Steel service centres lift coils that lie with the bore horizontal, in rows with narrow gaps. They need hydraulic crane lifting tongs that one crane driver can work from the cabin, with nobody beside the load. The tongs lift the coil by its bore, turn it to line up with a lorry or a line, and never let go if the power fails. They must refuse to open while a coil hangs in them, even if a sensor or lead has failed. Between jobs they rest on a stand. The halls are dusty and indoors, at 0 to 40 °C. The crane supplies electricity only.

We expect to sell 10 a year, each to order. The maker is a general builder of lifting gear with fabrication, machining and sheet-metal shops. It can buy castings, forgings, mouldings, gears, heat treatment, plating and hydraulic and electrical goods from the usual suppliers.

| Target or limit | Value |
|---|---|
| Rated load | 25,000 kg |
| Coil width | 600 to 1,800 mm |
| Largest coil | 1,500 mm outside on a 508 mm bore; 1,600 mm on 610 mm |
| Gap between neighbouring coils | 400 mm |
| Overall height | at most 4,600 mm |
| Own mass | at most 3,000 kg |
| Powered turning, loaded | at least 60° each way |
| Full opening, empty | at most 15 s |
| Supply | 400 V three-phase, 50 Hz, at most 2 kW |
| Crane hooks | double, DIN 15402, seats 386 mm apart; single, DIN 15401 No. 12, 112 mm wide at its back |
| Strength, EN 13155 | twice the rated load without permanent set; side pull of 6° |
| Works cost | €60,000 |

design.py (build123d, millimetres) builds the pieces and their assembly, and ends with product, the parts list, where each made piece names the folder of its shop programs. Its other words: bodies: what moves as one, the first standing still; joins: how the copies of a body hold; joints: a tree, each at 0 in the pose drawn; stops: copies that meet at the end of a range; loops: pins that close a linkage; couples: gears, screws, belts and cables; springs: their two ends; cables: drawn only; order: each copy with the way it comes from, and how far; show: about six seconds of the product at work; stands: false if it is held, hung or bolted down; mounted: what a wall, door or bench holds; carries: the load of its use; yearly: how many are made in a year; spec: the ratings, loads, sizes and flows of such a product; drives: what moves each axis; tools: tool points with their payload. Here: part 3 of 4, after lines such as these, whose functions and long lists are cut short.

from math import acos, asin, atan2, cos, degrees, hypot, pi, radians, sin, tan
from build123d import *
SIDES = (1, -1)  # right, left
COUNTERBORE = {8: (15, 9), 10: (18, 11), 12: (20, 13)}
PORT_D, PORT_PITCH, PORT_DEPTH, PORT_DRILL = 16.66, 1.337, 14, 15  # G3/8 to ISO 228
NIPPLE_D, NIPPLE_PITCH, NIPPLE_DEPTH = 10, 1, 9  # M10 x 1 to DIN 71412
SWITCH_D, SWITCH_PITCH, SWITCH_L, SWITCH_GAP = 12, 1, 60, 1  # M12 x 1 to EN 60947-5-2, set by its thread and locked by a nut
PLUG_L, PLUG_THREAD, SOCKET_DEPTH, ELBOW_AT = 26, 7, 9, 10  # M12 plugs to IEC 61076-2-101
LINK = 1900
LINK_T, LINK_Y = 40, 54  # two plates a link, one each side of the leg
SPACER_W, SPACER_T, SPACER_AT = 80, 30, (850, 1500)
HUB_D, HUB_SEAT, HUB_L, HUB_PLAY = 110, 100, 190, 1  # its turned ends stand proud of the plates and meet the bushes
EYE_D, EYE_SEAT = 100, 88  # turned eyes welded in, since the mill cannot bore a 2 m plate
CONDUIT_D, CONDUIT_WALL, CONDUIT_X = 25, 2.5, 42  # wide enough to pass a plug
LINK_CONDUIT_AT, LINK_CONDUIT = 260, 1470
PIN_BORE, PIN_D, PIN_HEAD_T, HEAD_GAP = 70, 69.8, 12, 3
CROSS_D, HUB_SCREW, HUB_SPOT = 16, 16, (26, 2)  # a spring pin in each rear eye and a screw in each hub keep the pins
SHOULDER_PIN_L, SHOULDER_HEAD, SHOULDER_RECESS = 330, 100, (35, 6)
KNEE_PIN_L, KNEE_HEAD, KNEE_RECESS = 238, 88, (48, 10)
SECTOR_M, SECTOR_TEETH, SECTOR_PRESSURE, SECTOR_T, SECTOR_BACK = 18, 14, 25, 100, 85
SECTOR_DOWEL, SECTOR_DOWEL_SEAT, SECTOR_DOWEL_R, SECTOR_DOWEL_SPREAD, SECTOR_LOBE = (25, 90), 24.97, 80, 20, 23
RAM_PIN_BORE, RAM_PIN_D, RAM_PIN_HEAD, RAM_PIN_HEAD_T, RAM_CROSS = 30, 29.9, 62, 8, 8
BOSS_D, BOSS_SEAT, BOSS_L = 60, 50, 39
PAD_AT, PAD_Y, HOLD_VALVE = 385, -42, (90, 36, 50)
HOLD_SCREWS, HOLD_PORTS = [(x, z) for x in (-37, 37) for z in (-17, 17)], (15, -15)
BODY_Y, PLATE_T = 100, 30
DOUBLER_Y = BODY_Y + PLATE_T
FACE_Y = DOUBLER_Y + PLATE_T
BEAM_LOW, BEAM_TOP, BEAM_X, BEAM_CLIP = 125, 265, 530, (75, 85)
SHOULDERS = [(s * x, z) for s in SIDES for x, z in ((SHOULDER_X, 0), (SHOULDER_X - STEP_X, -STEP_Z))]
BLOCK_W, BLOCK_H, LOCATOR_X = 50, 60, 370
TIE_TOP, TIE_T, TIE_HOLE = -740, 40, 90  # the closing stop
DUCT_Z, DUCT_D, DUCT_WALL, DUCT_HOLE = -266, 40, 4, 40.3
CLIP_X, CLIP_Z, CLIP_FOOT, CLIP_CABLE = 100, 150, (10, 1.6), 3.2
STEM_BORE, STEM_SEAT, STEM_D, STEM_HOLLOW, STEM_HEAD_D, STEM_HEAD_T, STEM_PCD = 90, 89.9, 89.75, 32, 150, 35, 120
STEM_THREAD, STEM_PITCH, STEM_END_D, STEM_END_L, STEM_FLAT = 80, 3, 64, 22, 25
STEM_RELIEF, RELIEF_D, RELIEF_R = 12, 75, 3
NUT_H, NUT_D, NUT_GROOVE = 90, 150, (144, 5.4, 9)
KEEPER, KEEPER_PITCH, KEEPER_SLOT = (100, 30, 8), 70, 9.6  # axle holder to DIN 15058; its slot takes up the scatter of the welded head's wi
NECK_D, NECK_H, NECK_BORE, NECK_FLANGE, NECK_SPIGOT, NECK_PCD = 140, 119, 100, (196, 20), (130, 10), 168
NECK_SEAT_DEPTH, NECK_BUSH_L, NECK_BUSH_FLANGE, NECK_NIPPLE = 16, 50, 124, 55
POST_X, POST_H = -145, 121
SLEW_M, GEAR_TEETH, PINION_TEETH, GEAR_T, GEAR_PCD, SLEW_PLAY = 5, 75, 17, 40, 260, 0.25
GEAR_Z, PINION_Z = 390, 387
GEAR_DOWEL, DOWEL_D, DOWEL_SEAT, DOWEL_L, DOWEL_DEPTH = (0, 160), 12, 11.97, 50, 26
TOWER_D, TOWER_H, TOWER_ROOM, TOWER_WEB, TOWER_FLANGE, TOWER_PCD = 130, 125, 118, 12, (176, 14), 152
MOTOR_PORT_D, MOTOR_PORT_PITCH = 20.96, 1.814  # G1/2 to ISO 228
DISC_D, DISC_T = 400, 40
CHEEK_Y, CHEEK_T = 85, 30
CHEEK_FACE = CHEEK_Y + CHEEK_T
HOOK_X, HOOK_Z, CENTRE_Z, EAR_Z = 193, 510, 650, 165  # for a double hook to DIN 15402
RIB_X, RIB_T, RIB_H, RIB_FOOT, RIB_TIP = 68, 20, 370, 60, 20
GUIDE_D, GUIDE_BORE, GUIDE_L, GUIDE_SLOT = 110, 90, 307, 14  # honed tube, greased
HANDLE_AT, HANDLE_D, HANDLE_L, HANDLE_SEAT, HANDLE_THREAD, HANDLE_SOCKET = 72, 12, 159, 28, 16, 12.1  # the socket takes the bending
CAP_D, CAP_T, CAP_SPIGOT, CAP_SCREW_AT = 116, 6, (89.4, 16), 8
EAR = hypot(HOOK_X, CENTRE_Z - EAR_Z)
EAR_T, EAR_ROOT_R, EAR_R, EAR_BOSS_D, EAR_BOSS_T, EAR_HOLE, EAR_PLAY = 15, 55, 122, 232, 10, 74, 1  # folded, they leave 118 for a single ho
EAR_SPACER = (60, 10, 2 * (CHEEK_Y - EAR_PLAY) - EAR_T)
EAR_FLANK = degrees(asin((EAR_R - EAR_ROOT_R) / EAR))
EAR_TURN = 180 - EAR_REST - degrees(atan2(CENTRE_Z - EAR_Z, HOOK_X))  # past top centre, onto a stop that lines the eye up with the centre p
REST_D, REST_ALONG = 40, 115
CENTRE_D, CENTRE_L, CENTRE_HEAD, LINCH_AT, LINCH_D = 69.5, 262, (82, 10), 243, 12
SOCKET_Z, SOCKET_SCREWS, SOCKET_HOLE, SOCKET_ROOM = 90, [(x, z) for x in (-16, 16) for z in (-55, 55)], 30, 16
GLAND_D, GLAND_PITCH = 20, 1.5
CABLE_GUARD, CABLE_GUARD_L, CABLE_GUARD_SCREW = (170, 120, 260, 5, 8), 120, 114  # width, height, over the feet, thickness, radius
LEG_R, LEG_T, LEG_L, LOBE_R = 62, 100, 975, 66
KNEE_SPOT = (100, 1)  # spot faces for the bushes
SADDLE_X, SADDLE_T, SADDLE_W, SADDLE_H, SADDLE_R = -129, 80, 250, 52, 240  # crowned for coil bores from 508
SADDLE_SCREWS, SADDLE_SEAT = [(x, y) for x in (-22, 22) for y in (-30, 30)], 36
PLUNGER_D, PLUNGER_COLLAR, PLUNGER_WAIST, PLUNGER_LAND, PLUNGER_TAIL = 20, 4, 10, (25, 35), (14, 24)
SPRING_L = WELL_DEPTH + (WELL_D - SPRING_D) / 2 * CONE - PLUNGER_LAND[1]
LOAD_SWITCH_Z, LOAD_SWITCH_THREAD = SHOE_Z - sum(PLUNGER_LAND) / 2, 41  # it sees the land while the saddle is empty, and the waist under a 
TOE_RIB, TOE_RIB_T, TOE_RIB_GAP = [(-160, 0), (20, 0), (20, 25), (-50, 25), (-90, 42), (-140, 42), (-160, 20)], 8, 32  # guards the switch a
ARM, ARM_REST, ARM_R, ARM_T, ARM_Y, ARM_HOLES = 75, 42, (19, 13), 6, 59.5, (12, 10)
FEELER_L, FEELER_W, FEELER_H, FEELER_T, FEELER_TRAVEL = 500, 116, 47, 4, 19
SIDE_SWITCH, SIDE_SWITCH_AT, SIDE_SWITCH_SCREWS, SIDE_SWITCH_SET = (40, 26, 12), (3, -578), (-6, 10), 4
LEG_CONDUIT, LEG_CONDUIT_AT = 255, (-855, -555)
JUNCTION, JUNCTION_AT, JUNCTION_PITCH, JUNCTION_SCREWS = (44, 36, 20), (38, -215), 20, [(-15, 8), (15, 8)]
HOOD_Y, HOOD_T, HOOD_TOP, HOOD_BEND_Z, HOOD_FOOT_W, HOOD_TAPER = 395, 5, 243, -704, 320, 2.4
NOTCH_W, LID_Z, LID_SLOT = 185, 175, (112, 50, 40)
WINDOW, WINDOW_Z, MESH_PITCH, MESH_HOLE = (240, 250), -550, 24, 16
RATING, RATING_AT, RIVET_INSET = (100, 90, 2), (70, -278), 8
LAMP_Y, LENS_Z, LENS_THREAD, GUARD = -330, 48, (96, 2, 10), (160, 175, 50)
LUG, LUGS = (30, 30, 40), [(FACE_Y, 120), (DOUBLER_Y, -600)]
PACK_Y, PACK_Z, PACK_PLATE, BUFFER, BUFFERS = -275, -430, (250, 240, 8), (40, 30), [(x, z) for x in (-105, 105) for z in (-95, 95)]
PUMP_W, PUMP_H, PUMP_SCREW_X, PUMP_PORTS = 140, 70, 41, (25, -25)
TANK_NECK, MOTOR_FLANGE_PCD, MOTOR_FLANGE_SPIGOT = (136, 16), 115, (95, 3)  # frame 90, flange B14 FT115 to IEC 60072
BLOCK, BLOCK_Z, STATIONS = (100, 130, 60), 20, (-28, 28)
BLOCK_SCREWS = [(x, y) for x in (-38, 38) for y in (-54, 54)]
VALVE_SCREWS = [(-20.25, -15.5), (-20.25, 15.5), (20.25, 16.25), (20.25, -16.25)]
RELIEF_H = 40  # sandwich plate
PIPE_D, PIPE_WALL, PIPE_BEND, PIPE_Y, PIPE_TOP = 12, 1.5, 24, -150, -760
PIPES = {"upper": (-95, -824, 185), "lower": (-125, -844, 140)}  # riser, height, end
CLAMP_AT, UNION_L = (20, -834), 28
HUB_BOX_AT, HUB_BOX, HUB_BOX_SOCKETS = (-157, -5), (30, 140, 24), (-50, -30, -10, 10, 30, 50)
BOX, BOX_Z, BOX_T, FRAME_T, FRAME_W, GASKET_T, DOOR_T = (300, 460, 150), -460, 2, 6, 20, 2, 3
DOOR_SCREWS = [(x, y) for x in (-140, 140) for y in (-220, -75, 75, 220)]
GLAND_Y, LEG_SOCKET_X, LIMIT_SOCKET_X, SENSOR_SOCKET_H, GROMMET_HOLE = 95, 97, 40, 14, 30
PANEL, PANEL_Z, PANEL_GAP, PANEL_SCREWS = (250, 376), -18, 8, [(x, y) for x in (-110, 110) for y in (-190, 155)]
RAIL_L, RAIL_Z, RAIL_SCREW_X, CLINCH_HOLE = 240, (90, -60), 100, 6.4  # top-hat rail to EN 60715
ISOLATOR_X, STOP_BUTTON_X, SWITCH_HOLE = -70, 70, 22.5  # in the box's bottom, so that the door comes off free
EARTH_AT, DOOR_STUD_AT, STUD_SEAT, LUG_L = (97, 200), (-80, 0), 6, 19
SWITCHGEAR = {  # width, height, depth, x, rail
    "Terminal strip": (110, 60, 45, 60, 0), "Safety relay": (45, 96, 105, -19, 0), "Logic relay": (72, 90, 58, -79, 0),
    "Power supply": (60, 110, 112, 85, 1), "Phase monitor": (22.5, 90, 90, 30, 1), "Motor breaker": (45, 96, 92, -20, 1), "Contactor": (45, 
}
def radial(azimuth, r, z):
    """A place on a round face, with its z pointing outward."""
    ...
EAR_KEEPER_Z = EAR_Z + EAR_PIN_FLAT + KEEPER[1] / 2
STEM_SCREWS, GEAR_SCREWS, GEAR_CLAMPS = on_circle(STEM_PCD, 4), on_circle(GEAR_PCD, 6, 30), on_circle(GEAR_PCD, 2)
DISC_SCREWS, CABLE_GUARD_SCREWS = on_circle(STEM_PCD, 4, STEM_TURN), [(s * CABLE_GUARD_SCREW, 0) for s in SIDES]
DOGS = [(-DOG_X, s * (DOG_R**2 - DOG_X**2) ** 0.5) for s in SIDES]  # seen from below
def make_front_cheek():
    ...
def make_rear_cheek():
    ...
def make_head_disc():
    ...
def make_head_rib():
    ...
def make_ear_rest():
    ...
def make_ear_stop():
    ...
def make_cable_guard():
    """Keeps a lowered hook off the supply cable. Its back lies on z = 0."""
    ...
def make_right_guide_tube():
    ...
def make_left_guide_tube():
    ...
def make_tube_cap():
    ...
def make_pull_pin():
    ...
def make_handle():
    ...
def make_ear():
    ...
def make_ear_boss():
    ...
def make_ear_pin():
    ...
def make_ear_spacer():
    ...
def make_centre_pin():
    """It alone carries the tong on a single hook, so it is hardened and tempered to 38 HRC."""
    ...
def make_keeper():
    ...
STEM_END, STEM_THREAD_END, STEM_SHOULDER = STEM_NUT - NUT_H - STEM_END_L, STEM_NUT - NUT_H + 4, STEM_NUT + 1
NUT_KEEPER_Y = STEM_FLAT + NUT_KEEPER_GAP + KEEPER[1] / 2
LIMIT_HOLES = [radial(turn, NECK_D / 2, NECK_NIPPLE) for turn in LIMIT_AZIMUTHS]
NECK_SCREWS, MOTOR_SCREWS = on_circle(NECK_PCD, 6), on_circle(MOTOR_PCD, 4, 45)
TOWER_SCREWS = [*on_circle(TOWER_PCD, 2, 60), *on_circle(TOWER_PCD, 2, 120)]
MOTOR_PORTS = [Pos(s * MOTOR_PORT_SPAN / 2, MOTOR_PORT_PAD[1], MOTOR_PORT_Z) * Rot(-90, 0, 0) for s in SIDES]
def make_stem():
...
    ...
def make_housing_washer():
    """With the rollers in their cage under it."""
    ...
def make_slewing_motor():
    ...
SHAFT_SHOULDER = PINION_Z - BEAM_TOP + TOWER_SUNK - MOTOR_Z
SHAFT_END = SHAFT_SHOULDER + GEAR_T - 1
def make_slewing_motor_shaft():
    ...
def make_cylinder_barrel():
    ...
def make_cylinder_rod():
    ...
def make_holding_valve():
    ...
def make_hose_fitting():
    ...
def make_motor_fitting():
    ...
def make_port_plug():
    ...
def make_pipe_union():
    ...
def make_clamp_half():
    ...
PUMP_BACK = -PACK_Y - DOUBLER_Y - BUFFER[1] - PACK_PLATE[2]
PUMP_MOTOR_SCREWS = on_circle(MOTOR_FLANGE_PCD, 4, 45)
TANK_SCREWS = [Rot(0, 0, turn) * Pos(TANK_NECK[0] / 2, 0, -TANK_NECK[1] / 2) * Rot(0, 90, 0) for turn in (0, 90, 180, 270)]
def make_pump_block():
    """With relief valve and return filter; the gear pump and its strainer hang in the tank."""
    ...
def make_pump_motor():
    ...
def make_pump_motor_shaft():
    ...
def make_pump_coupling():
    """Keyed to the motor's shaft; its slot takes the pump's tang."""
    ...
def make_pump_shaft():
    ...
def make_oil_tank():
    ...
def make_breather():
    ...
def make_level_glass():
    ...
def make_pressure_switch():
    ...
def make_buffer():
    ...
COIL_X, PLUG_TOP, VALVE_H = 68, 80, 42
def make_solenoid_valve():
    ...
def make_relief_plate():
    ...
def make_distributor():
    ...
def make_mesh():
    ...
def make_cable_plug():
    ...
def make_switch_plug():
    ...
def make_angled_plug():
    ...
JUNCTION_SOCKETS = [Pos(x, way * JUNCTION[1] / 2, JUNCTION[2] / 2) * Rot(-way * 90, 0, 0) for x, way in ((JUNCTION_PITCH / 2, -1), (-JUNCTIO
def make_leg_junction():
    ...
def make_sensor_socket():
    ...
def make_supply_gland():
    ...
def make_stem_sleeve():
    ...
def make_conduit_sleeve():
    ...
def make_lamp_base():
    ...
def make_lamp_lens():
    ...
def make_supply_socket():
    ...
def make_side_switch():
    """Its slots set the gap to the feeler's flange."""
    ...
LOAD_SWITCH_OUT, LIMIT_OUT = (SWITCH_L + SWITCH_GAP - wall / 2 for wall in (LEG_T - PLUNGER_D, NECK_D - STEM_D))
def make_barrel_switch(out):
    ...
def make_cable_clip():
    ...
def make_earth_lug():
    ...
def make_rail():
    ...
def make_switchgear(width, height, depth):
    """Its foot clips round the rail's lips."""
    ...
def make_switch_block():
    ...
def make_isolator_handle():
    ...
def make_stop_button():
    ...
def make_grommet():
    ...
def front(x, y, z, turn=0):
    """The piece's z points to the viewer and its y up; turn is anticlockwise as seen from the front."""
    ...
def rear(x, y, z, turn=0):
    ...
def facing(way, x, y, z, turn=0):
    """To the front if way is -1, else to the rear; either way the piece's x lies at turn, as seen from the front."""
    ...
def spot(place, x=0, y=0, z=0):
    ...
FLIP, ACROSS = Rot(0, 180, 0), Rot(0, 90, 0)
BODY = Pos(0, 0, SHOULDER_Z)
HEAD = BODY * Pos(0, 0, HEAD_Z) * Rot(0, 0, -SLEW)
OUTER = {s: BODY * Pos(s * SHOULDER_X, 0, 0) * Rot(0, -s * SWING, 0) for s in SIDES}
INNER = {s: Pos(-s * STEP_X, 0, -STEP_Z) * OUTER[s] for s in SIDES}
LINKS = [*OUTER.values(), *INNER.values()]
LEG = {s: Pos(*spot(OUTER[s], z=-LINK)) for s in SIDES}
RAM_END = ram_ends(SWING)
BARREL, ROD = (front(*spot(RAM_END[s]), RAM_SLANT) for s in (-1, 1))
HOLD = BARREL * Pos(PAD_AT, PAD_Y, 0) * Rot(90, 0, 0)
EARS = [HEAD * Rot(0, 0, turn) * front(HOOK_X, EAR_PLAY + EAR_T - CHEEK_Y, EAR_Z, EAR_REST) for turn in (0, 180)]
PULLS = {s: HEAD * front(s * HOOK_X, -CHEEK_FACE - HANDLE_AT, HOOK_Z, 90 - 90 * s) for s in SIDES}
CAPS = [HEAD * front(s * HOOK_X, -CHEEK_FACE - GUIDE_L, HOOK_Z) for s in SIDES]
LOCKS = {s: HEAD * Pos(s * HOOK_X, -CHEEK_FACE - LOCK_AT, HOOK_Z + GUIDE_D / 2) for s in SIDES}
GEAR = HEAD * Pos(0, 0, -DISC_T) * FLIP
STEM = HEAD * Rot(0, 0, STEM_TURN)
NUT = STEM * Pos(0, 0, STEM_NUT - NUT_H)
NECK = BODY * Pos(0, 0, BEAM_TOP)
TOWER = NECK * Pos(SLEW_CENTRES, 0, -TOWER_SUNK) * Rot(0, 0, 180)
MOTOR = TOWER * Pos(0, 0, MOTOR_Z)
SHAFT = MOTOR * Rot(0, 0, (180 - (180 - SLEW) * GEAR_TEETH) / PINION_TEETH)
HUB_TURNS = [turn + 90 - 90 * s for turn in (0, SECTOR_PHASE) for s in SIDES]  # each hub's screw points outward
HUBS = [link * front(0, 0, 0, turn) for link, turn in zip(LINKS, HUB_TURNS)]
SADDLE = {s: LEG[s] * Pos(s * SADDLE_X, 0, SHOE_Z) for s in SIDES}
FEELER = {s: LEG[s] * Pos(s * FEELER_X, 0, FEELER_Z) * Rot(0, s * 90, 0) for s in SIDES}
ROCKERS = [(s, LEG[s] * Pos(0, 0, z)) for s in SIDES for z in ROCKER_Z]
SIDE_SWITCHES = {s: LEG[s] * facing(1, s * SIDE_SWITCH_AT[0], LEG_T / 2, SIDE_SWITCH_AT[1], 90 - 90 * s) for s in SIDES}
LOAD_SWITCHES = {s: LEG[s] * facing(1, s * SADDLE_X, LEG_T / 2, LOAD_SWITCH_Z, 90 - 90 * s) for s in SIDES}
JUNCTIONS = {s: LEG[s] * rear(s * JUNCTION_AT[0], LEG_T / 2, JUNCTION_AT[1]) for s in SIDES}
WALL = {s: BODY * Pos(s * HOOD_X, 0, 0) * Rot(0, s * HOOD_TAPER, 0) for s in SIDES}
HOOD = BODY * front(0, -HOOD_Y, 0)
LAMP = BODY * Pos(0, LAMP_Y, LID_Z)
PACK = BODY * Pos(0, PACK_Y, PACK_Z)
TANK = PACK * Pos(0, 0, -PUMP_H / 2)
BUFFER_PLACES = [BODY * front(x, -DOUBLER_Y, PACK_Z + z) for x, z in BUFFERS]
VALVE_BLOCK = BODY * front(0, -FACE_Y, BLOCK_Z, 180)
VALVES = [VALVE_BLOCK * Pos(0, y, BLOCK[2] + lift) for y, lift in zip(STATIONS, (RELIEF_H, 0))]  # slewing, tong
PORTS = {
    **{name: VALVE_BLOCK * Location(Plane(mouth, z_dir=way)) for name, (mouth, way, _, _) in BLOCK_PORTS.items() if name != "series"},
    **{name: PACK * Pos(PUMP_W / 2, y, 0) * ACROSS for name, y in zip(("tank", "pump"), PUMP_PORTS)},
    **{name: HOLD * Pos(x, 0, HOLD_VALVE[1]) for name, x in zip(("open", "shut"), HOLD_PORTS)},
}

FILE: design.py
SLEW_PORTS = {name: MOTOR * place for name, place in zip(("slew left", "slew right"), MOTOR_PORTS)}
UNIONS = [BODY * place for riser, height, end in PIPES.values() for place in (Pos(riser, PIPE_Y, PIPE_TOP), Pos(end, PIPE_Y, height) * ACROSS)]
DISTRIBUTOR = BODY * front(HUB_BOX_AT[0], -FACE_Y, HUB_BOX_AT[1])
LINK_CONDUITS = [OUTER[s] * Pos(s * CONDUIT_X, LINK_Y + LINK_T + CONDUIT_D / 2, -LINK_CONDUIT_AT) * FLIP for s in SIDES]
LEG_CONDUITS = [LEG[s] * Pos(s * CONDUIT_X, (LEG_T + CONDUIT_D) / 2, z) for s in SIDES for z in LEG_CONDUIT_AT]
CONDUIT_ENDS = [place * end for places, length in ((LINK_CONDUITS, LINK_CONDUIT), (LEG_CONDUITS, LEG_CONDUIT)) for place in places for end in (FLIP, Pos(0, 0, length))]
CABINET = BODY * rear(0, DOUBLER_Y, BOX_Z)
CABINET_TOP = BODY * Pos(0, DOUBLER_Y, BOX_Z + BOX[1] / 2)
PANEL_FACE = CABINET * Pos(0, 0, 2 * BOX_T + PANEL_GAP)
DOOR = CABINET * Pos(0, 0, BOX[2] + FRAME_T + GASKET_T - 0.3)
ISOLATOR, STOP_BUTTON = (CABINET_TOP * Pos(x, GLAND_Y, -BOX[1]) * FLIP for x in (ISOLATOR_X, STOP_BUTTON_X))
EARTH_LUGS = [CABINET * Pos(*EARTH_AT, BOX_T) * Rot(0, 0, -90), DOOR * Pos(*DOOR_STUD_AT) * FLIP]
LIMITS = [NECK * place for place in LIMIT_HOLES]
CLIPS = [BODY * rear(s * CLIP_X, FACE_Y, CLIP_Z, 90 + 90 * s) for s in SIDES]
GEAR_ON_RAIL = {name: PANEL_FACE * Pos(x, RAIL_Z[rail]) for name, (_, _, _, x, rail) in SWITCHGEAR.items()}

if __name__ == "__main__":
    bush, hub, keeper, nipple = make_bush(), make_hub(), make_keeper(), make_grease_nipple()
    shoulder_pin, knee_pin, fitting, swing_arm = make_shoulder_pin(), make_knee_pin(), make_hose_fitting(), make_swing_arm()
    lock_nut, gland, plug = make_nut(20, 26, 6), make_supply_gland(), make_cable_plug()
    plate_ys = (-LINK_Y, LINK_Y + LINK_T)
    rest_at = Rot(0, 0, -EAR_FLANK) * Pos(REST_ALONG, -EAR_ROOT_R - REST_D / 2, EAR_PLAY + EAR_T - 2 * CHEEK_Y)
    stop_at = Rot(0, 0, EAR_TURN) * Pos(EAR, EAR_R + REST_D / 2, EAR_PLAY)
    shoulder_pins = [link * facing(way, 0, way * PIN_Y, 0, turn) for link, way, turn in zip(LINKS, (-1, -1, 1, 1), HUB_TURNS)]
    shoulder_ends = [pin * Pos(0, 0, -SHOULDER_PIN_L) * Rot(180, 0, 0) for pin in shoulder_pins]
    knee_pins = [link * front(0, -KNEE_PIN_Y, -LINK) for link in LINKS]
    sectors = [INNER[s] * front(0, 0, 0, SECTOR_PHASE) * Rot(0, 90 - 90 * s, 0) * Pos(0, 0, -SECTOR_T / 2) for s in SIDES]
    dowels = [INNER[s] * facing(-way, x, way * (LINK_Y + LINK_T), z) for s in SIDES for way in (-1, 1) for x, z in sector_dowels(SECTOR_PHASE)]
    toe_ribs = [LEG[s] * Pos(0, LEG_T / 2, LOAD_SWITCH_Z + way * (TOE_RIB_GAP + TOE_RIB_T) / 2) * Rot(0, 90 - 90 * s, 0) * Pos(0, 0, -TOE_RIB_T / 2) for s in SIDES for way in SIDES]
    ram_pins = [RAM_END[s] * front(0, -LINK_Y - LINK_T, 0, 90) for s in SIDES]
    arms = [rocker * facing(way, 0, way * ARM_Y, 0, 90 + s * (90 - ARM_REST)) for s, rocker in ROCKERS for way in (-1, 1)]
    keepers = [*[HEAD * rear(s * HOOK_X, CHEEK_FACE, EAR_KEEPER_Z) for s in SIDES], NUT * FLIP * Pos(0, NUT_KEEPER_Y)]
    clamp = BODY * front(CLAMP_AT[0], -DOUBLER_Y, CLAMP_AT[1])
    many = lambda piece, places: [place * piece for place in places]

    assembly = Compound(children=[
        HEAD * Pos(0, 0, -DISC_T) * make_head_disc(),  # Head disc-1
        HEAD * front(0, -CHEEK_Y, 0) * make_front_cheek(),  # Front cheek-1
        HEAD * rear(0, CHEEK_Y, 0) * make_rear_cheek(),  # Rear cheek-1
        *many(make_head_rib(), [HEAD * Rot(0, 0, turn) * front(CHEEK_FACE, s * RIB_X + RIB_T / 2, 0) for turn in (-90, 90) for s in SIDES]),  # Head rib
        *many(make_ear_rest(), [ear * rest_at for ear in EARS]),  # Ear rest
        *many(make_ear_stop(), [ear * stop_at for ear in EARS]),  # Ear stop
        HEAD * front(HOOK_X, -CHEEK_FACE, HOOK_Z) * make_right_guide_tube(),  # Right guide tube-1
        HEAD * front(-HOOK_X, -CHEEK_FACE, HOOK_Z) * make_left_guide_tube(),  # Left guide tube-1
        *many(make_tube_cap(), CAPS),  # Tube cap
        *many(make_cap_screw(6, 20), [cap * Pos(0, GUIDE_D / 2, -CAP_SCREW_AT) * Rot(-90, 0, 0) for cap in CAPS]),  # Cap screw
        *many(make_pull_pin(), PULLS.values()),  # Pull pin
        *many(make_handle(), [pull * Pos(HANDLE_SEAT, 0, 0) * ACROSS for pull in PULLS.values()]),  # Handle
        *many(make_ball_lock_pin(GUIDE_D), LOCKS.values()),  # Lock pin
        *many(make_ear(), EARS),  # Ear
        *many(make_ear_boss(), [ear * Pos(EAR, 0, 0) * FLIP for ear in EARS]),  # Ear boss
        *many(make_ear_spacer(), [ear * Pos(0, 0, -EAR_SPACER[2] - EAR_PLAY / 2) for ear in EARS]),  # Ear spacer
        *many(make_ear_pin(), [HEAD * front(s * HOOK_X, -CHEEK_FACE, EAR_Z) for s in SIDES]),  # Ear pin
        *many(keeper, keepers),  # Keeper
        *many(make_hexagon_bolt(12, 20), [place * Pos(s * KEEPER_PITCH / 2, 0, KEEPER[2]) for place in keepers for s in SIDES]),  # Keeper bolt
        HEAD * front(0, -CHEEK_FACE, CENTRE_Z) * make_centre_pin(),  # Centre pin-1
        HEAD * Pos(0, LINCH_AT - CHEEK_FACE, CENTRE_Z + CENTRE_D / 2) * make_ball_lock_pin(PIN_BORE),  # Linch pin-1
        HEAD * rear(0, CHEEK_FACE, SOCKET_Z) * make_supply_socket(),  # Supply socket-1
        *many(make_cap_screw(5, 16), [HEAD * rear(x, CHEEK_FACE + 5, SOCKET_Z + z) for x, z in SOCKET_SCREWS]),  # Socket screw
        HEAD * front(0, CHEEK_Y, SOCKET_Z) * gland,  # Supply gland-1
        HEAD * Pos(0, 0, CABLE_GUARD[1]) * FLIP * make_cable_guard(),  # Cable guard-1
        *many(make_cap_screw(8, 16), [HEAD * Pos(x, y, CABLE_GUARD[3]) for x, y in CABLE_GUARD_SCREWS]),  # Guard screw
        STEM * make_stem(),  # Stem-1
        *many(make_stem_sleeve(), [STEM * Pos(0, 0, STEM_HEAD_T), STEM * Pos(0, 0, STEM_END) * FLIP]),  # Stem sleeve
        *many(make_cap_screw(12, 40), [STEM * Pos(x, y, STEM_HEAD_T - COUNTERBORE[12][1]) for x, y in STEM_SCREWS]),  # Stem screw
        GEAR * make_slewing_gear(),  # Slewing gear-1
        *many(make_cap_screw(12, 45), [GEAR * Pos(x, y, GEAR_T - COUNTERBORE[12][1]) for x, y in GEAR_SCREWS]),  # Gear screw
        GEAR * Pos(*GEAR_DOWEL, -22) * make_dowel(DOWEL_D, DOWEL_L),  # Gear dowel-1
        *many(make_swivel_dog(), [GEAR * Pos(x, y) * FLIP for x, y in DOGS]),  # Swivel dog
        NUT * make_stem_nut(),  # Stem nut-1
        NUT * Pos(0, 0, NUT_H - NUT_GROOVE[2]) * make_o_ring(),  # Nut seal-1
        NUT * Pos(0, 0, NUT_H) * make_shaft_washer(),  # Bearing shaft washer-1
        NUT * Pos(0, 0, NUT_H) * make_housing_washer(),  # Bearing housing washer-1

        BODY * Pos(0, 0, BEAM_LOW) * make_cross_beam(),  # Cross beam-1
        NECK * Pos(POST_X, 0) * make_swivel_post(),  # Swivel post-1
        BODY * front(0, -BODY_Y, 0) * make_front_plate(),  # Front plate-1
        BODY * rear(0, BODY_Y, 0) * make_rear_plate(),  # Rear plate-1
        BODY * front(0, -DOUBLER_Y, 0) * make_front_doubler(),  # Front doubler-1
        BODY * rear(0, DOUBLER_Y, 0) * make_rear_doubler(),  # Rear doubler-1
        *many(make_stop_block(), [BODY * front(s * x, BODY_Y, BEAM_LOW - BLOCK_H / 2) for x in (STOP_X - BLOCK_W / 2, LOCATOR_X) for s in SIDES]),  # Stop block
        BODY * Pos(0, 0, TIE_TOP - TIE_T) * make_tie_plate(),  # Tie plate-1
        BODY * front(0, DOUBLER_Y - 5, DUCT_Z) * make_cable_duct(),  # Cable duct-1
        *many(make_hood_lug(), [WALL[s] * front(-s * LUG[0] / 2, -y, z) for s in SIDES for y, z in LUGS]),  # Hood lug
        *many(bush, [BODY * facing(-way, x, way * BODY_Y, z) for x, z in SHOULDERS for way in (-1, 1)]),  # Bush
        NECK * make_neck(),  # Neck-1
        *many(make_neck_bush(), [NECK * Pos(0, 0, NECK_H), NECK * Pos(0, 0, -NECK_SPIGOT[1]) * FLIP]),  # Neck bush
        *many(make_cap_screw(12, 40), [NECK * Pos(x, y, NECK_FLANGE[1]) for x, y in NECK_SCREWS]),  # Neck screw
        BODY * Pos(0, 0, GEAR_Z) * make_v_ring(),  # Neck seal-1
        NECK * rear(0, NECK_D / 2, NECK_NIPPLE) * nipple,  # Grease nipple-1
        *many(make_barrel_switch(LIMIT_OUT), LIMITS),  # Slewing switch
        *many(make_switch_plug(), [limit * Pos(0, 0, LIMIT_OUT) for limit in LIMITS]),  # Switch plug
        *many(make_cable_clip(), CLIPS),  # Cable clip
        *many(make_cap_screw(5, 10), [clip * Pos(CLIP_FOOT[0], 0, CLIP_FOOT[1]) for clip in CLIPS]),  # Clip screw
        TOWER * make_pinion_housing(),  # Pinion housing-1
        TOWER * Pos(0, 0, TOWER_H) * make_pinion_guard(),  # Pinion guard-1
        *many(make_cap_screw(10, 30), [TOWER * Pos(x, y, TOWER_FLANGE[1]) for x, y in TOWER_SCREWS]),  # Housing screw
        MOTOR * make_slewing_motor(),  # Slewing motor-1
        *many(make_countersunk_screw(10, 25), [TOWER * Pos(x, y, TOWER_H - 0.1) for x, y in MOTOR_SCREWS]),  # Motor screw
        *many(make_motor_fitting(), SLEW_PORTS.values()),  # Motor fitting
        SHAFT * make_slewing_motor_shaft(),  # Slewing motor shaft-1
        SHAFT * Pos(0, 0, SHAFT_SHOULDER) * make_pinion(),  # Pinion-1
        SHAFT * Pos(0, 0, SHAFT_SHOULDER + GEAR_T) * make_washer(8.4, 35, 3),  # Pinion washer-1

        SHAFT * Pos(0, 0, SHAFT_SHOULDER + GEAR_T + 3) * make_cap_screw(8, 20),  # Pinion screw-1

        *many(make_right_outer_plate(), [OUTER[1] * front(0, y, 0) for y in plate_ys]),  # Right outer plate
        *many(make_left_outer_plate(), [OUTER[-1] * front(0, y, 0) for y in plate_ys]),  # Left outer plate
        *many(make_inner_plate(), [INNER[s] * front(0, -LINK_Y, 0) for s in SIDES]),  # Inner plate
        *many(make_rear_inner_plate(), [INNER[s] * rear(0, LINK_Y, 0) for s in SIDES]),  # Rear inner plate
        *many(hub, HUBS),  # Hub
        *many(make_front_eye(), [link * front(0, -LINK_Y - LINK_T, -LINK) for link in LINKS]),  # Front eye
        *many(make_rear_eye(), [link * rear(0, LINK_Y + LINK_T, -LINK) for link in LINKS]),  # Rear eye
        *many(make_link_spacer(), [link * front(0, LINK_Y, -z) for link in LINKS for z in SPACER_AT]),  # Link spacer
        *many(make_cylinder_boss(), [RAM_END[s] * facing(-way, 0, way * LINK_Y, 0, 90) for s in SIDES for way in (-1, 1)]),  # Cylinder boss
        *many(make_link_conduit(), LINK_CONDUITS),  # Link conduit
        *many(make_sector(), sectors),  # Sector
        *many(make_dowel(*SECTOR_DOWEL), dowels),  # Sector dowel
        *many(shoulder_pin, shoulder_pins),  # Shoulder pin
        *many(knee_pin, knee_pins),  # Knee pin
        *many(make_cap_screw(HUB_SCREW, 40), [place * radial(0, HUB_D / 2 - HUB_SPOT[1], 0) for place in HUBS]),  # Hub screw
        *many(make_spring_pin(CROSS_D, EYE_D), [pin * Pos(0, 0, KNEE_LOCK[1]) * ACROSS for pin in knee_pins]),  # Spring pin
        *many(nipple, [pin * Pos(0, 0, PIN_HEAD_T - SHOULDER_RECESS[1]) for pin in shoulder_pins]),  # Grease nipple
        *many(nipple, [pin * Pos(0, 0, PIN_HEAD_T - KNEE_RECESS[1]) for pin in knee_pins]),  # Grease nipple
        *many(nipple, shoulder_ends[:2]),  # Grease nipple
        *many(make_angled_nipple(), shoulder_ends[2:]),  # Angled nipple
        *many(make_cylinder_pin(), ram_pins),  # Cylinder pin
        *many(make_spring_pin(RAM_CROSS, BOSS_D), [pin * Pos(0, 0, RAM_PIN_CROSS) * ACROSS for pin in ram_pins]),  # Small spring pin
        BARREL * make_cylinder_barrel(),  # Cylinder barrel-1
        ROD * make_cylinder_rod(),  # Cylinder rod-1
        HOLD * make_holding_valve(),  # Holding valve-1
        *many(make_cap_screw(6, 45), [HOLD * Pos(x, y, HOLD_VALVE[1]) for x, y in HOLD_SCREWS]),  # Holding valve screw

        LEG[1] * front(0, LEG_T / 2, 0) * make_right_leg(),  # Right leg-1
        LEG[-1] * front(0, LEG_T / 2, 0) * make_left_leg(),  # Left leg-1
        *many(bush, [LEG[s] * facing(way, s * x, way * (LEG_T / 2 - KNEE_SPOT[1]), z) for s in SIDES for x, z in KNEES for way in (-1, 1)]),  # Bush
        *many(make_leg_conduit(), LEG_CONDUITS),  # Leg conduit
        *many(make_toe_rib(), toe_ribs),  # Toe rib
        *many(make_conduit_sleeve(), CONDUIT_ENDS),  # Conduit sleeve
        *many(make_saddle(), SADDLE.values()),  # Saddle
        *many(make_cap_screw(10, 50), [SADDLE[s] * Pos(x, y, SADDLE_SEAT) for s in SIDES for x, y in SADDLE_SCREWS]),  # Saddle screw
        *many(make_plunger(), SADDLE.values()),  # Plunger
        *many(make_plunger_spring(), [SADDLE[s] * Pos(0, 0, -PLUNGER_LAND[1] - SPRING_L) for s in SIDES]),  # Plunger spring
        *many(make_barrel_switch(LOAD_SWITCH_OUT), LOAD_SWITCHES.values()),  # Load switch
        *many(make_angled_plug(), [place * Pos(0, 0, LOAD_SWITCH_OUT) for place in LOAD_SWITCHES.values()]),  # Angled plug
        *many(make_nut(12, 18, 6), [*LOAD_SWITCHES.values(), *LIMITS]),  # Switch nut
        *many(make_side_switch(), SIDE_SWITCHES.values()),  # Side switch
        *many(make_cap_screw(4, 20), [SIDE_SWITCHES[s] * Pos(x, 0, SIDE_SWITCH[2]) for s in SIDES for x in SIDE_SWITCH_SCREWS]),  # Switch screw
        *many(make_leg_junction(), JUNCTIONS.values()),  # Leg junction
        *many(make_cap_screw(4, 30), [JUNCTIONS[s] * Pos(x, y, JUNCTION[2]) for s in SIDES for x, y in JUNCTION_SCREWS]),  # Junction screw
        *many(make_feeler(), FEELER.values()),  # Feeler
        *many(make_feeler_stud(), [FEELER[s] * facing(way, x, way * FEELER_W / 2, z) for s in SIDES for x, z in FEELER_STUDS for way in (-1, 1)]),  # Feeler stud
        *many(make_rocker_shaft(), [rocker * front(0, 0, 0) for _, rocker in ROCKERS]),  # Rocker shaft
        *many(swing_arm, arms),  # Swing arm
        *many(make_rocker_spacer(), [arm * Pos(0, 0, LEG_T / 2 - ARM_Y + 0.25) for arm in arms]),  # Rocker spacer
        *many(make_washer(6.4, 18, 1.6), [arm * Pos(0, 0, ARM_T) for arm in arms]),  # Arm washer
        *many(make_hexagon_bolt(6, 12), [arm * Pos(0, 0, ARM_T + 1.6) for arm in arms]),  # Arm bolt

        HOOD * make_hood_front(),  # Hood front-1
        *many(make_hood_side(), [WALL[s] * Pos((s - 1) * HOOD_T / 2, -HOOD_Y, 0) * Rot(0, 0, 90) * front(0, 0, 0) for s in SIDES]),  # Hood side
        BODY * Pos(0, -HOOD_Y, LID_Z - HOOD_T) * make_hood_lid(),  # Hood lid-1
        HOOD * Pos(0, WINDOW_Z, 0) * FLIP * make_mesh(),  # Hood mesh-1
        HOOD * Pos(*RATING_AT, HOOD_T) * make_rating_plate(),  # Rating plate-1
        *many(make_rivet(), [HOOD * Pos(x, y, HOOD_T + RATING[2]) for x, y in RIVETS]),  # Rivet
        *many(make_hexagon_bolt(10, 25), [WALL[s] * Pos(s * HOOD_T, -y - LUG[2] + 15, z) * Rot(0, s * 90, 0) for s in SIDES for y, z in LUGS]),  # Hood bolt
        LAMP * Pos(0, 0, GUARD[1]) * FLIP * make_lamp_guard(),  # Lamp guard-1
        LAMP * make_lamp_base(),  # Lamp base-1
        LAMP * Pos(0, 0, LENS_Z) * make_lamp_lens(),  # Lamp lens-1
        LAMP * Pos(0, 0, -HOOD_T) * FLIP * lock_nut,  # Lock nut-1

        *many(make_buffer(), BUFFER_PLACES),  # Buffer
        BODY * front(0, -DOUBLER_Y - BUFFER[1], PACK_Z) * make_pack_plate(),  # Pack plate-1
        *many(make_nut(8, 13, 9), [place * Pos(0, 0, BUFFER[1] + PACK_PLATE[2]) for place in BUFFER_PLACES]),  # Buffer nut
        *many(make_hexagon_bolt(10, 25), [PACK * rear(s * PUMP_SCREW_X, PUMP_BACK + PACK_PLATE[2], 0) for s in SIDES]),  # Pack bolt
        PACK * make_pump_block(),  # Pump block-1
        PACK * make_pump_shaft(),  # Pump shaft-1
        PACK * make_pump_coupling(),  # Pump coupling-1
        PACK * Pos(0, 0, PUMP_H / 2) * make_pump_motor(),  # Pump motor-1
        PACK * Pos(0, 0, PUMP_H / 2) * make_pump_motor_shaft(),  # Pump motor shaft-1
        *many(make_cap_screw(8, 100), [TANK * Pos(x, y, -TANK_NECK[1]) * FLIP for x, y in PUMP_MOTOR_SCREWS]),  # Pump motor screw
        TANK * make_oil_tank(),  # Oil tank-1
        *many(make_cap_screw(6, 12), [TANK * place * Pos(0, 0, 2) for place in TANK_SCREWS]),  # Tank screw
        TANK * Pos(-115, -20, -44) * make_breather(),  # Breather-1
        TANK * front(0, -92, -110) * make_level_glass(),  # Level glass-1
        PACK * Pos(-PUMP_W / 2, PUMP_PORTS[0], 0) * Rot(0, -90, 0) * make_pressure_switch(),  # Pressure switch-1
        VALVE_BLOCK * make_valve_block(),  # Valve block-1
        *many(make_cap_screw(8, 65), [VALVE_BLOCK * Pos(x, y, BLOCK[2] - COUNTERBORE[8][1]) for x, y in BLOCK_SCREWS]),  # Block screw
        VALVE_BLOCK * Pos(*BLOCK_PORTS["series"][0]) * Rot(-90, 0, 0) * make_port_plug(),  # Port plug-1
        VALVES[0] * Pos(0, 0, -RELIEF_H) * make_relief_plate(),  # Relief plate-1
        VALVES[0] * make_solenoid_valve(),  # Slewing valve-1
        VALVES[1] * make_solenoid_valve(),  # Tong valve-1
        *many(make_cap_screw(5, 90), [VALVES[0] * Pos(x, y, VALVE_H) for x, y in VALVE_SCREWS]),  # Long valve screw
        *many(make_cap_screw(5, 50), [VALVES[1] * Pos(x, y, VALVE_H) for x, y in VALVE_SCREWS]),  # Valve screw
        *many(fitting, PORTS.values()),  # Hose fitting
        BODY * Pos(PIPES["upper"][0], PIPE_Y, PIPE_TOP) * make_upper_pipe(),  # Upper pipe-1
        BODY * Pos(PIPES["lower"][0], PIPE_Y, PIPE_TOP) * make_lower_pipe(),  # Lower pipe-1
        *many(make_pipe_union(), UNIONS),  # Pipe union
        *many(make_clamp_half(), [clamp, clamp * Pos(0, 0, -2 * (PIPE_Y + DOUBLER_Y)) * FLIP]),  # Pipe clamp
        clamp * Pos(0, 0, -2 * (PIPE_Y + DOUBLER_Y)) * make_cap_screw(6, 50),  # Clamp screw-1
        DISTRIBUTOR * make_distributor(),  # Distributor-1
        *many(plug, [DISTRIBUTOR * Pos(0, y, HUB_BOX[2]) for y in HUB_BOX_SOCKETS]),  # Cable plug
        *many(plug, [CABINET_TOP * Pos(*at, SENSOR_SOCKET_H) for at in SENSOR_SOCKETS]),  # Cable plug
        *many(plug, [JUNCTIONS[s] * socket for s in SIDES for socket in JUNCTION_SOCKETS]),  # Cable plug
        *many(make_cap_screw(4, 25), [BODY * front(x, -FACE_Y - HUB_BOX[2] + 8, z) for x, z in HUB_BOX_SCREWS]),  # Distributor screw

        CABINET * make_box_shell(),  # Box shell-1
        CABINET_TOP * Pos(0, 0, -BOX_T) * make_box_top(),  # Box top-1
        CABINET_TOP * Pos(0, 0, -BOX[1]) * make_box_bottom(),  # Box bottom-1
        CABINET * Pos(0, 0, BOX[2]) * make_box_frame(),  # Box frame-1
        CABINET * Pos(0, 0, BOX[2] + FRAME_T) * make_box_gasket(),  # Box gasket-1
        DOOR * make_box_door(),  # Box door-1
        *many(make_washer(6.1, 11, 1), [DOOR * Pos(x, y, DOOR_T) for x, y in DOOR_SCREWS]),  # Sealing washer
        *many(make_cap_screw(6, 12), [DOOR * Pos(x, y, DOOR_T + 1) for x, y in DOOR_SCREWS]),  # Door screw
        ISOLATOR * make_isolator_handle(),  # Isolator handle-1
        ISOLATOR * Pos(0, 0, -BOX_T) * make_switch_block(),  # Isolator-1
        STOP_BUTTON * make_stop_button(),  # Stop button-1
        STOP_BUTTON * Pos(0, 0, -BOX_T) * make_switch_block(),  # Stop contacts-1
        *many(make_earth_lug(), EARTH_LUGS),  # Earth lug
        EARTH_LUGS[0] * Pos(0, 0, 1) * make_cap_screw(6, 12),  # Earth screw-1
        EARTH_LUGS[1] * Pos(0, 0, -DOOR_T) * rounds((STUD_SEAT, 0, 12)),  # Earth stud-1
        EARTH_LUGS[1] * Pos(0, 0, 1) * make_nut(6, 10, 5.2),  # Earth nut-1
        CABINET * Pos(*DUCT_IN_BOX) * make_grommet(),  # Grommet-1
        CABINET_TOP * Pos(0, GLAND_Y) * gland,  # Supply gland-2
        CABINET_TOP * Pos(0, GLAND_Y, -BOX_T) * FLIP * lock_nut,  # Lock nut-2
        *many(make_sensor_socket(), [CABINET_TOP * Pos(*at) for at in SENSOR_SOCKETS]),  # Sensor socket
        *many(make_nut(12, 18, 6), [CABINET_TOP * Pos(*at, -BOX_T) * FLIP for at in SENSOR_SOCKETS]),  # Gland nut
        *many(make_washer(8.4, 16, PANEL_GAP), [CABINET * Pos(x, y, BOX_T) for x, y in PANEL_SCREWS]),  # Panel spacer
        PANEL_FACE * Pos(0, PANEL_Z, -BOX_T) * make_panel(),  # Panel-1
        *many(make_cap_screw(8, 25), [PANEL_FACE * Pos(x, y) for x, y in PANEL_SCREWS]),  # Panel screw
        *many(rounds((CLINCH_HOLE, -0.9, 0), (8.7, 0, 2), bore_d=5), [PANEL_FACE * Pos(x, y, -BOX_T) * FLIP for x, y in RAIL_SCREWS]),  # Clinch nut
        *many(make_rail(), [PANEL_FACE * Pos(0, y) for y in RAIL_Z]),  # Rail
        *many(make_cap_screw(5, 8), [PANEL_FACE * Pos(x, y, 1) for x, y in RAIL_SCREWS]),  # Rail screw
        GEAR_ON_RAIL["Terminal strip"] * make_switchgear(*SWITCHGEAR["Terminal strip"][:3]),  # Terminal strip-1
        GEAR_ON_RAIL["Safety relay"] * make_switchgear(*SWITCHGEAR["Safety relay"][:3]),  # Safety relay-1
        GEAR_ON_RAIL["Logic relay"] * make_switchgear(*SWITCHGEAR["Logic relay"][:3]),  # Logic relay-1
        GEAR_ON_RAIL["Power supply"] * make_switchgear(*SWITCHGEAR["Power supply"][:3]),  # Power supply-1
        GEAR_ON_RAIL["Phase monitor"] * make_switchgear(*SWITCHGEAR["Phase monitor"][:3]),  # Phase monitor-1
        GEAR_ON_RAIL["Motor breaker"] * make_switchgear(*SWITCHGEAR["Motor breaker"][:3]),  # Motor breaker-1
        GEAR_ON_RAIL["Contactor"] * make_switchgear(*SWITCHGEAR["Contactor"][:3]),  # Contactor-1
    ])


# The product

S355, ALLOY, C45, BRONZE, SHEET = "structural steel S355", "alloy steel 42CrMo4", "steel C45", "phosphor bronze", "steel DC01"
GREY, ZINC, BRIGHT = "#b4b8b6 paint", "zinc steel", "steel"
MADE = [  # 42CrMo4 and 30CrNiMo8 are bought quenched and tempered
    (S355, GREY, "Head disc, Front cheek, Rear cheek, Head rib, Ear rest, Ear stop, Right guide tube, Left guide tube, Ear, Ear boss, Ear spacer, Keeper, "
                 "Cross beam, Swivel post, Front plate, Rear plate, Front doubler, Rear doubler, Stop block, Tie plate, Cable duct, Hood lug, Neck, Pinion housing, "
                 "Right outer plate, Left outer plate, Inner plate, Rear inner plate, Hub, Front eye, Rear eye, Link spacer, Cylinder boss, Link conduit, "
                 "Leg conduit, Toe rib, Swing arm, Pack plate"),
    ("alloy steel 30CrNiMo8", GREY, "Right leg, Left leg"),
    ("mild steel S235", GREY, "Feeler, Feeler stud, Hood front, Hood side, Hood lid, Lamp guard, Cable guard, Pinion guard"),
    (SHEET, GREY, "Box shell, Box top, Box bottom, Box frame, Box door"),
    ("galvanised steel DX51D", ZINC, "Panel"),
    ("mild steel S235", ZINC, "Tube cap, Upper pipe, Lower pipe"),
    (C45, ZINC, "Handle, Rocker shaft, Valve block"),
    (ALLOY, ZINC, "Pull pin, Centre pin, Ear pin, Cylinder pin, Swivel dog"),
    (ALLOY, BRIGHT, "Shoulder pin, Knee pin, Stem nut"),
    ("alloy steel 30CrNiMo8", BRIGHT, "Sector"),
    (ALLOY, "blackened steel", "Slewing gear, Pinion, Stem"),
    ("wear steel 450 HB", "#8d9294 paint", "Saddle"),
    (BRONZE, "bronze", "Bush, Neck bush"),
    ("brass C360", "brass", "Rocker spacer"),
    ("stainless steel 304", "stainless steel", "Plunger spring, Rating plate"),
    ("stainless steel 430", "stainless steel", "Plunger"),
    ("rubber EPDM", "black rubber", "Box gasket"),
]
STANDARD = {  # every screw in a tapped hole goes in with medium thread lock
    "ISO4762 M4x20": "Switch screw", "ISO4762 M4x25": "Distributor screw", "ISO4762 M4x30": "Junction screw",
    "ISO4762 M5x8": "Rail screw", "ISO4762 M5x10": "Clip screw", "ISO4762 M5x16": "Socket screw",
    "ISO4762 M5x50": "Valve screw", "ISO4762 M5x90": "Long valve screw", "ISO4762 M6x12": "Door screw, Tank screw, Earth screw", "ISO4762 M6x45": "Holding valve screw",
    "ISO4762 M6x20": "Cap screw", "ISO4762 M6x50": "Clamp screw", "ISO4762 M8x16": "Guard screw", "ISO4762 M8x20": "Pinion screw", "ISO4762 M8x25": "Panel screw",
    "ISO4762 M10x30": "Housing screw", "ISO4762 M16x40": "Hub screw", "ISO10642 M10x25": "Motor screw",
    "ISO4762 M8x65": "Block screw", "ISO4762 M8x100": "Pump motor screw", "ISO4762 M10x50": "Saddle screw", "ISO4762 M12x40": "Stem screw, Neck screw",
    "ISO4762 M12x45": "Gear screw", "ISO4017 M6x12": "Arm bolt", "ISO4017 M10x25": "Hood bolt, Pack bolt", "ISO4017 M12x20": "Keeper bolt",
    "ISO4032 M6": "Earth nut", "ISO7040 M8": "Buffer nut", "ISO4035 M12x1.5": "Gland nut", "ISO4035 M12x1": "Switch nut", "ISO2338 12x50": "Gear dowel",
    "RIVET 4x7": "Rivet", "ORING 144x4": "Nut seal", "CLINCH M5": "Clinch nut", "STUD M6x12": "Earth stud",
}


def thread(male, d, pitch, place, length):
    """A thread that starts at the place and runs along its -z."""
    return {"male": male, "d": d, "pitch": pitch, "from": spot(place), "to": spot(place, z=-length)}


def port(place):
    return thread(False, PORT_D, PORT_PITCH, place, PORT_DEPTH)


def switch_thread(out):
    return thread(True, SWITCH_D, SWITCH_PITCH, Pos(0, 0, out), SWITCH_L)


def socket_thread(place):
    return thread(False, SWITCH_D, SWITCH_PITCH, place, SOCKET_DEPTH)


def unit(name, grams, finish=ZINC, material="steel", *threads, **more):
    return {"bought": name, "grams": grams, "finish": finish, "material": material, **({"threads": list(threads)} if threads else {}), **more}


STUD = thread(True, PORT_D, PORT_PITCH, Pos(), 11)
CYLINDER = "hydraulic cylinder 50/30 x 350, double-acting, 250 bar, spherical eyes"
ORBITAL = "orbital hydraulic motor OMP 400, square flange, ports G1/2, 300 N m at 55 bar, keyed shaft 25"
PUMP = "power pack centre block with gear pump 4 L/min, relief valve 100 bar and return filter"
PUMP_MOTOR = "three-phase motor 400 V 1.5 kW, four-pole, frame 90, B14 FT115, IP55"
THRUST = "spherical roller thrust bearing 29317"
BEACON = "signal lamp with LEDs, red, 24 V 3 W"
BOUGHT = {
    "Cylinder barrel": unit(CYLINDER, 5200, "dark grey paint", "steel", *[thread(False, 6, 1, Pos(PAD_AT + x, PAD_Y, z) * Rot(90, 0, 0), 12) for x, z in HOLD_SCREWS]),
    "Cylinder rod": unit(CYLINDER, 3500, "chrome"),
    "Holding valve": unit("double holding valve G3/8, 350 bar: pilot-operated check on the rod side, counterbalance set to 120 bar on the piston side", 1100, ZINC, "steel",
                          *[port(Pos(x, 0, HOLD_VALVE[1])) for x in HOLD_PORTS]),
    "Slewing motor": unit(ORBITAL, 6400, "dark grey paint", "cast iron", *[thread(False, 10, 1.5, Pos(x, y), 16) for x, y in MOTOR_SCREWS],
                          *[thread(False, MOTOR_PORT_D, MOTOR_PORT_PITCH, place, PORT_DEPTH) for place in MOTOR_PORTS]),
    "Slewing motor shaft": unit(ORBITAL, 600, BRIGHT, "steel", thread(False, 8, 1.25, Pos(0, 0, SHAFT_END), 20)),
    "Pump block": unit(PUMP, 5400, "aluminium", "aluminium", *[port(PACK.inverse() * PORTS[name]) for name in ("pump", "tank")],
                       port(Pos(-PUMP_W / 2, PUMP_PORTS[0], 0) * Rot(0, -90, 0)), *[thread(False, 10, 1.5, rear(s * PUMP_SCREW_X, PUMP_BACK, 0), 22) for s in SIDES],
                       *[thread(False, 6, 1, Pos(0, 0, -PUMP_H / 2) * place, 12) for place in TANK_SCREWS]),
    "Pump motor": unit(PUMP_MOTOR, 14450, "#3c5a78 paint", "aluminium",
                       *[thread(False, 8, 1.25, Pos(x, y) * FLIP, 18) for x, y in PUMP_MOTOR_SCREWS]),
    "Pump shaft": unit(PUMP, 65, BRIGHT),
    "Pump motor shaft": unit(PUMP_MOTOR, 1050, BRIGHT),
    "Pump coupling": unit("pump coupling, keyed bore 24, for a tang of 5", 520, BRIGHT),
    "Oil tank": unit("power pack tank 4 L", 2600, "black paint", "steel", port(Pos(-115, -20, -44)), port(front(0, -92, -110))),
    "Breather": unit("filler breather G3/8", 40, "black plastic", "PA6", STUD),
    "Level glass": unit("oil level glass G3/8", 25, "brass", "brass", thread(True, PORT_D, PORT_PITCH, Pos(), 9)),
    "Pressure switch": unit("pressure switch 20 to 160 bar, G3/8, 24 V", 110, ZINC, "steel", STUD),
    "Slewing valve": unit("4/3 solenoid valve ISO 4401-03, tandem centre, 24 V 30 W", 1950, "dark grey paint", "cast iron"),
    "Tong valve": unit("4/3 solenoid valve ISO 4401-03, open centre, 24 V 30 W", 1950, "dark grey paint", "cast iron"),
    "Relief plate": unit("sandwich plate ISO 4401-03 with two cross-port relief valves, set to 55 bar", 1600),
    "Hose fitting": unit("hose end G3/8 for DN6 hose", 60, ZINC, "steel", STUD),
    "Motor fitting": unit("hose end G1/2 for DN6 hose", 85, ZINC, "steel", thread(True, MOTOR_PORT_D, MOTOR_PORT_PITCH, Pos(), 11)),
    "Port plug": unit("screw plug G3/8", 40, ZINC, "steel", STUD),
    "Pipe union": unit("cutting-ring union 12L with DN6 hose end", 55),
    "Pipe clamp": unit("twin pipe clamp half DIN 3015-3, 12 mm", 15, "black plastic", "PP"),
    "Buffer": unit("rubber buffer 40 x 30, two M8 studs", 80, "black rubber", "steel", thread(True, 8, 1.25, Pos(), 10), thread(True, 8, 1.25, Pos(0, 0, BUFFER[1]) * FLIP, 23)),
    "Bearing shaft washer": unit(THRUST, 1150, BRIGHT),
    "Bearing housing washer": unit(THRUST, 1500, BRIGHT),
    "Neck seal": unit("V-ring seal 140", 30, "black rubber", "rubber NBR"),
    "Grease nipple": unit("grease nipple DIN 71412 M10x1", 6, ZINC, "steel", thread(True, NIPPLE_D, NIPPLE_PITCH, Pos(), 5.5)),
    "Angled nipple": unit("grease nipple DIN 71412 C M10x1, 90 degrees", 16, ZINC, "steel", thread(True, NIPPLE_D, NIPPLE_PITCH, Pos(), 5.5)),
    "Sector dowel": unit("hardened dowel pin ISO 8734 25x90", 345, BRIGHT),
    "Spring pin": unit("spring pin ISO 8752 16x100", 95, "blackened steel", "spring steel"),
    "Small spring pin": unit("spring pin ISO 8752 8x60", 14, "blackened steel", "spring steel"),
    "Linch pin": unit("ball lock pin 12 x 70", 100, "stainless steel", "stainless steel"),
    "Lock pin": unit("ball lock pin 12 x 110", 135, "stainless steel", "stainless steel"),
    "Pinion washer": unit("shaft end washer 8.4 x 35 x 3", 21),
    "Arm washer": unit("large washer ISO 7093 M6", 3),
    "Panel spacer": unit("spacer sleeve 8.4 x 16 x 8", 9),
    "Hood mesh": unit("perforated steel sheet 1.5 mm, diamond holes", 580, "#3f4744 paint"),
    "Lamp base": unit(BEACON, 300, "black plastic", "PC", thread(True, 20, 1.5, Pos(), 16), thread(True, *LENS_THREAD[:2], Pos(0, 0, LENS_Z) * FLIP, LENS_THREAD[2])),
    "Lamp lens": unit(BEACON, 150, "#c0392b plastic", "PC", thread(False, *LENS_THREAD[:2], FLIP, LENS_THREAD[2] + 2)),
    "Lock nut": unit("gland lock nut M20x1.5", 12, "brass", "brass", thread(False, 20, 1.5, Pos(0, 0, 6), 6)),
    "Supply gland": unit("cable gland M20x1.5", 45, "nickel", "brass", thread(True, GLAND_D, GLAND_PITCH, Pos(), 10)),
    "Stem sleeve": unit("cable sleeve for a bore of 32", 12, "black rubber", "rubber NBR"),
    "Grommet": unit("cable entry grommet 30, two holes", 8, "black rubber", "rubber EPDM"),
    "Supply socket": unit("industrial socket, 16 poles and earth, 500 V 16 A, keyed, IP65", 280, "grey paint", "aluminium"),
    "Distributor": unit("M12 distributor, 6 ports, 24 V 8 A, IP67", 160, "black plastic", "PBT-GF30", *[socket_thread(Pos(0, y, HUB_BOX[2])) for y in HUB_BOX_SOCKETS]),
    "Leg junction": unit("M12 distributor, 2 ports, 24 V 4 A, IP67", 45, "black plastic", "PBT-GF30", *[socket_thread(place) for place in JUNCTION_SOCKETS]),
    "Sensor socket": unit("M12 panel socket, A-coded, 5 poles, 24 V 4 A, IP67", 14, "nickel", "brass", socket_thread(Pos(0, 0, SENSOR_SOCKET_H)), thread(True, 12, 1.5, Pos(), 10)),
    "Cable plug": unit("M12 plug, A-coded, 5 poles, 24 V 4 A", 12, "black plastic", "TPU", thread(True, SWITCH_D, SWITCH_PITCH, Pos(), PLUG_THREAD)),
    "Switch plug": unit("M12 female plug, A-coded, 4 poles, 24 V 4 A", 12, "black plastic", "TPU", thread(False, SWITCH_D, SWITCH_PITCH, Pos(), PLUG_THREAD)),
    "Angled plug": unit("M12 female plug, angled, A-coded, 4 poles, 24 V 4 A", 14, "black plastic", "TPU", thread(False, SWITCH_D, SWITCH_PITCH, Pos(), PLUG_THREAD)),
    "Conduit sleeve": unit("end sleeve for steel conduit 25", 2, "black rubber", "rubber EPDM"),
    "Load switch": unit("safety inductive proximity switch M12x1, flush, range 2 mm, two tested outputs, 24 V", 35, "nickel", "brass", switch_thread(LOAD_SWITCH_OUT)),
    "Slewing switch": unit("inductive proximity switch M12x1, flush, range 2 mm, 24 V", 35, "nickel", "brass", switch_thread(LIMIT_OUT)),
    "Side switch": unit("inductive proximity switch 40 x 26 x 12, range 4 mm, 24 V, lead with M12 plug", 30, "black plastic", "PBT-GF30"),
    "Cable clip": unit("P-clip for cable of 4 mm", 1, "black plastic", "PA6"),
    "Earth lug": unit("toothed ring terminal M6, 2.5 mm2", 2, "tin", "copper"),
    "Sealing washer": unit("bonded sealing washer M6", 0.5),
    "Rail": unit("top-hat rail EN 60715 35 x 7.5", 80),
    "Isolator": unit("load isolator, 3 poles, 400 V 16 A", 120, "black plastic", "PA6 V0", thread(False, 22, 1.5, Pos(), 14)),
    "Isolator handle": unit("isolator handle, lockable", 50, "#c0392b plastic", "PA6", thread(True, 22, 1.5, Pos(), BOX_T + 10)),
    "Stop contacts": unit("emergency stop contact block, two break contacts, 24 V", 50, "black plastic", "PA6 V0", thread(False, 22, 1.5, Pos(), 14)),
    "Stop button": unit("emergency stop mushroom head 40", 45, "#c0392b plastic", "PA6", thread(True, 22, 1.5, Pos(), BOX_T + 10)),
    **{name: unit(sold_as + ", clips on a DIN rail", grams, "light grey plastic", "PA6 V0") for name, sold_as, grams in [
        ("Terminal strip", "terminal strip 2.5 mm2 with fuse and earth terminals", 220), ("Safety relay", "configurable safety relay 24 V, 12 inputs, 4 outputs", 290),
        ("Logic relay", "logic relay 24 V, 8 inputs, 6 outputs 5 A", 240), ("Power supply", "power supply 400 V to 24 V 5 A", 700),
        ("Phase monitor", "phase monitor 400 V", 130), ("Motor breaker", "motor circuit breaker 400 V 2.5 to 4 A", 330), ("Contactor", "contactor 400 V 4 kW, coil 24 V", 300)]},
}
pieces = {name: {"folder": name.lower().replace(" ", "_"), "material": material, "finish": finish} for material, finish, names in MADE for name in names.split(", ")}
pieces |= {name: {"bought": size} for size, names in STANDARD.items() for name in names.split(", ")} | BOUGHT
pieces["Stem"]["threads"] = [thread(True, STEM_THREAD, STEM_PITCH, Pos(0, 0, STEM_SHOULDER - STEM_RELIEF), STEM_SHOULDER - STEM_RELIEF - STEM_THREAD_END)]

pieces["Stem nut"]["threads"] = [thread(False, STEM_THREAD, STEM_PITCH, Pos(0, 0, NUT_H), NUT_H)]
pieces["Handle"]["threads"] = [thread(True, 8, 1.25, Pos(0, 0, -3), HANDLE_THREAD - 3)]
pieces["Pull pin"]["threads"] = [thread(False, 8, 1.25, Pos(HANDLE_SEAT, 0, 0) * ACROSS, HANDLE_THREAD + 4)]
pieces["Rear cheek"]["threads"] = [thread(False, GLAND_D, GLAND_PITCH, Pos(0, SOCKET_Z) * FLIP, CHEEK_T - SOCKET_ROOM)]
pieces["Neck"]["threads"] = [thread(False, SWITCH_D, SWITCH_PITCH, place, (NECK_D - NECK_BORE) / 2) for place in LIMIT_HOLES]
for name, s in zip(("Right leg", "Left leg"), SIDES):
    pieces[name]["threads"] = [thread(False, SWITCH_D, SWITCH_PITCH, Pos(s * SADDLE_X, LOAD_SWITCH_Z) * FLIP, LOAD_SWITCH_THREAD)]


def copies(name, first, last=None):
    return [f"{name}-{k}" for k in range(first, (last or first) + 1)]


def nth(name, k, each=1, after=0):
    """The copies of a piece that belong to the k-th of several like groups."""
    return copies(name, after + k * each + 1, after + (k + 1) * each)


HANDS, LINK_NAMES = ("right", "left"), ("right outer link", "left outer link", "right inner link", "left inner link")
LINK_PLATES = [copies("Right outer plate", 1, 2), copies("Left outer plate", 1, 2), *[[f"Inner plate-{n}", f"Rear inner plate-{n}"] for n in (1, 2)]]
LEGS = ["Right leg-1", "Left leg-1"]
ROCKER_NAMES = [f"{hand} {which} rocker" for hand in HANDS for which in ("upper", "lower")]
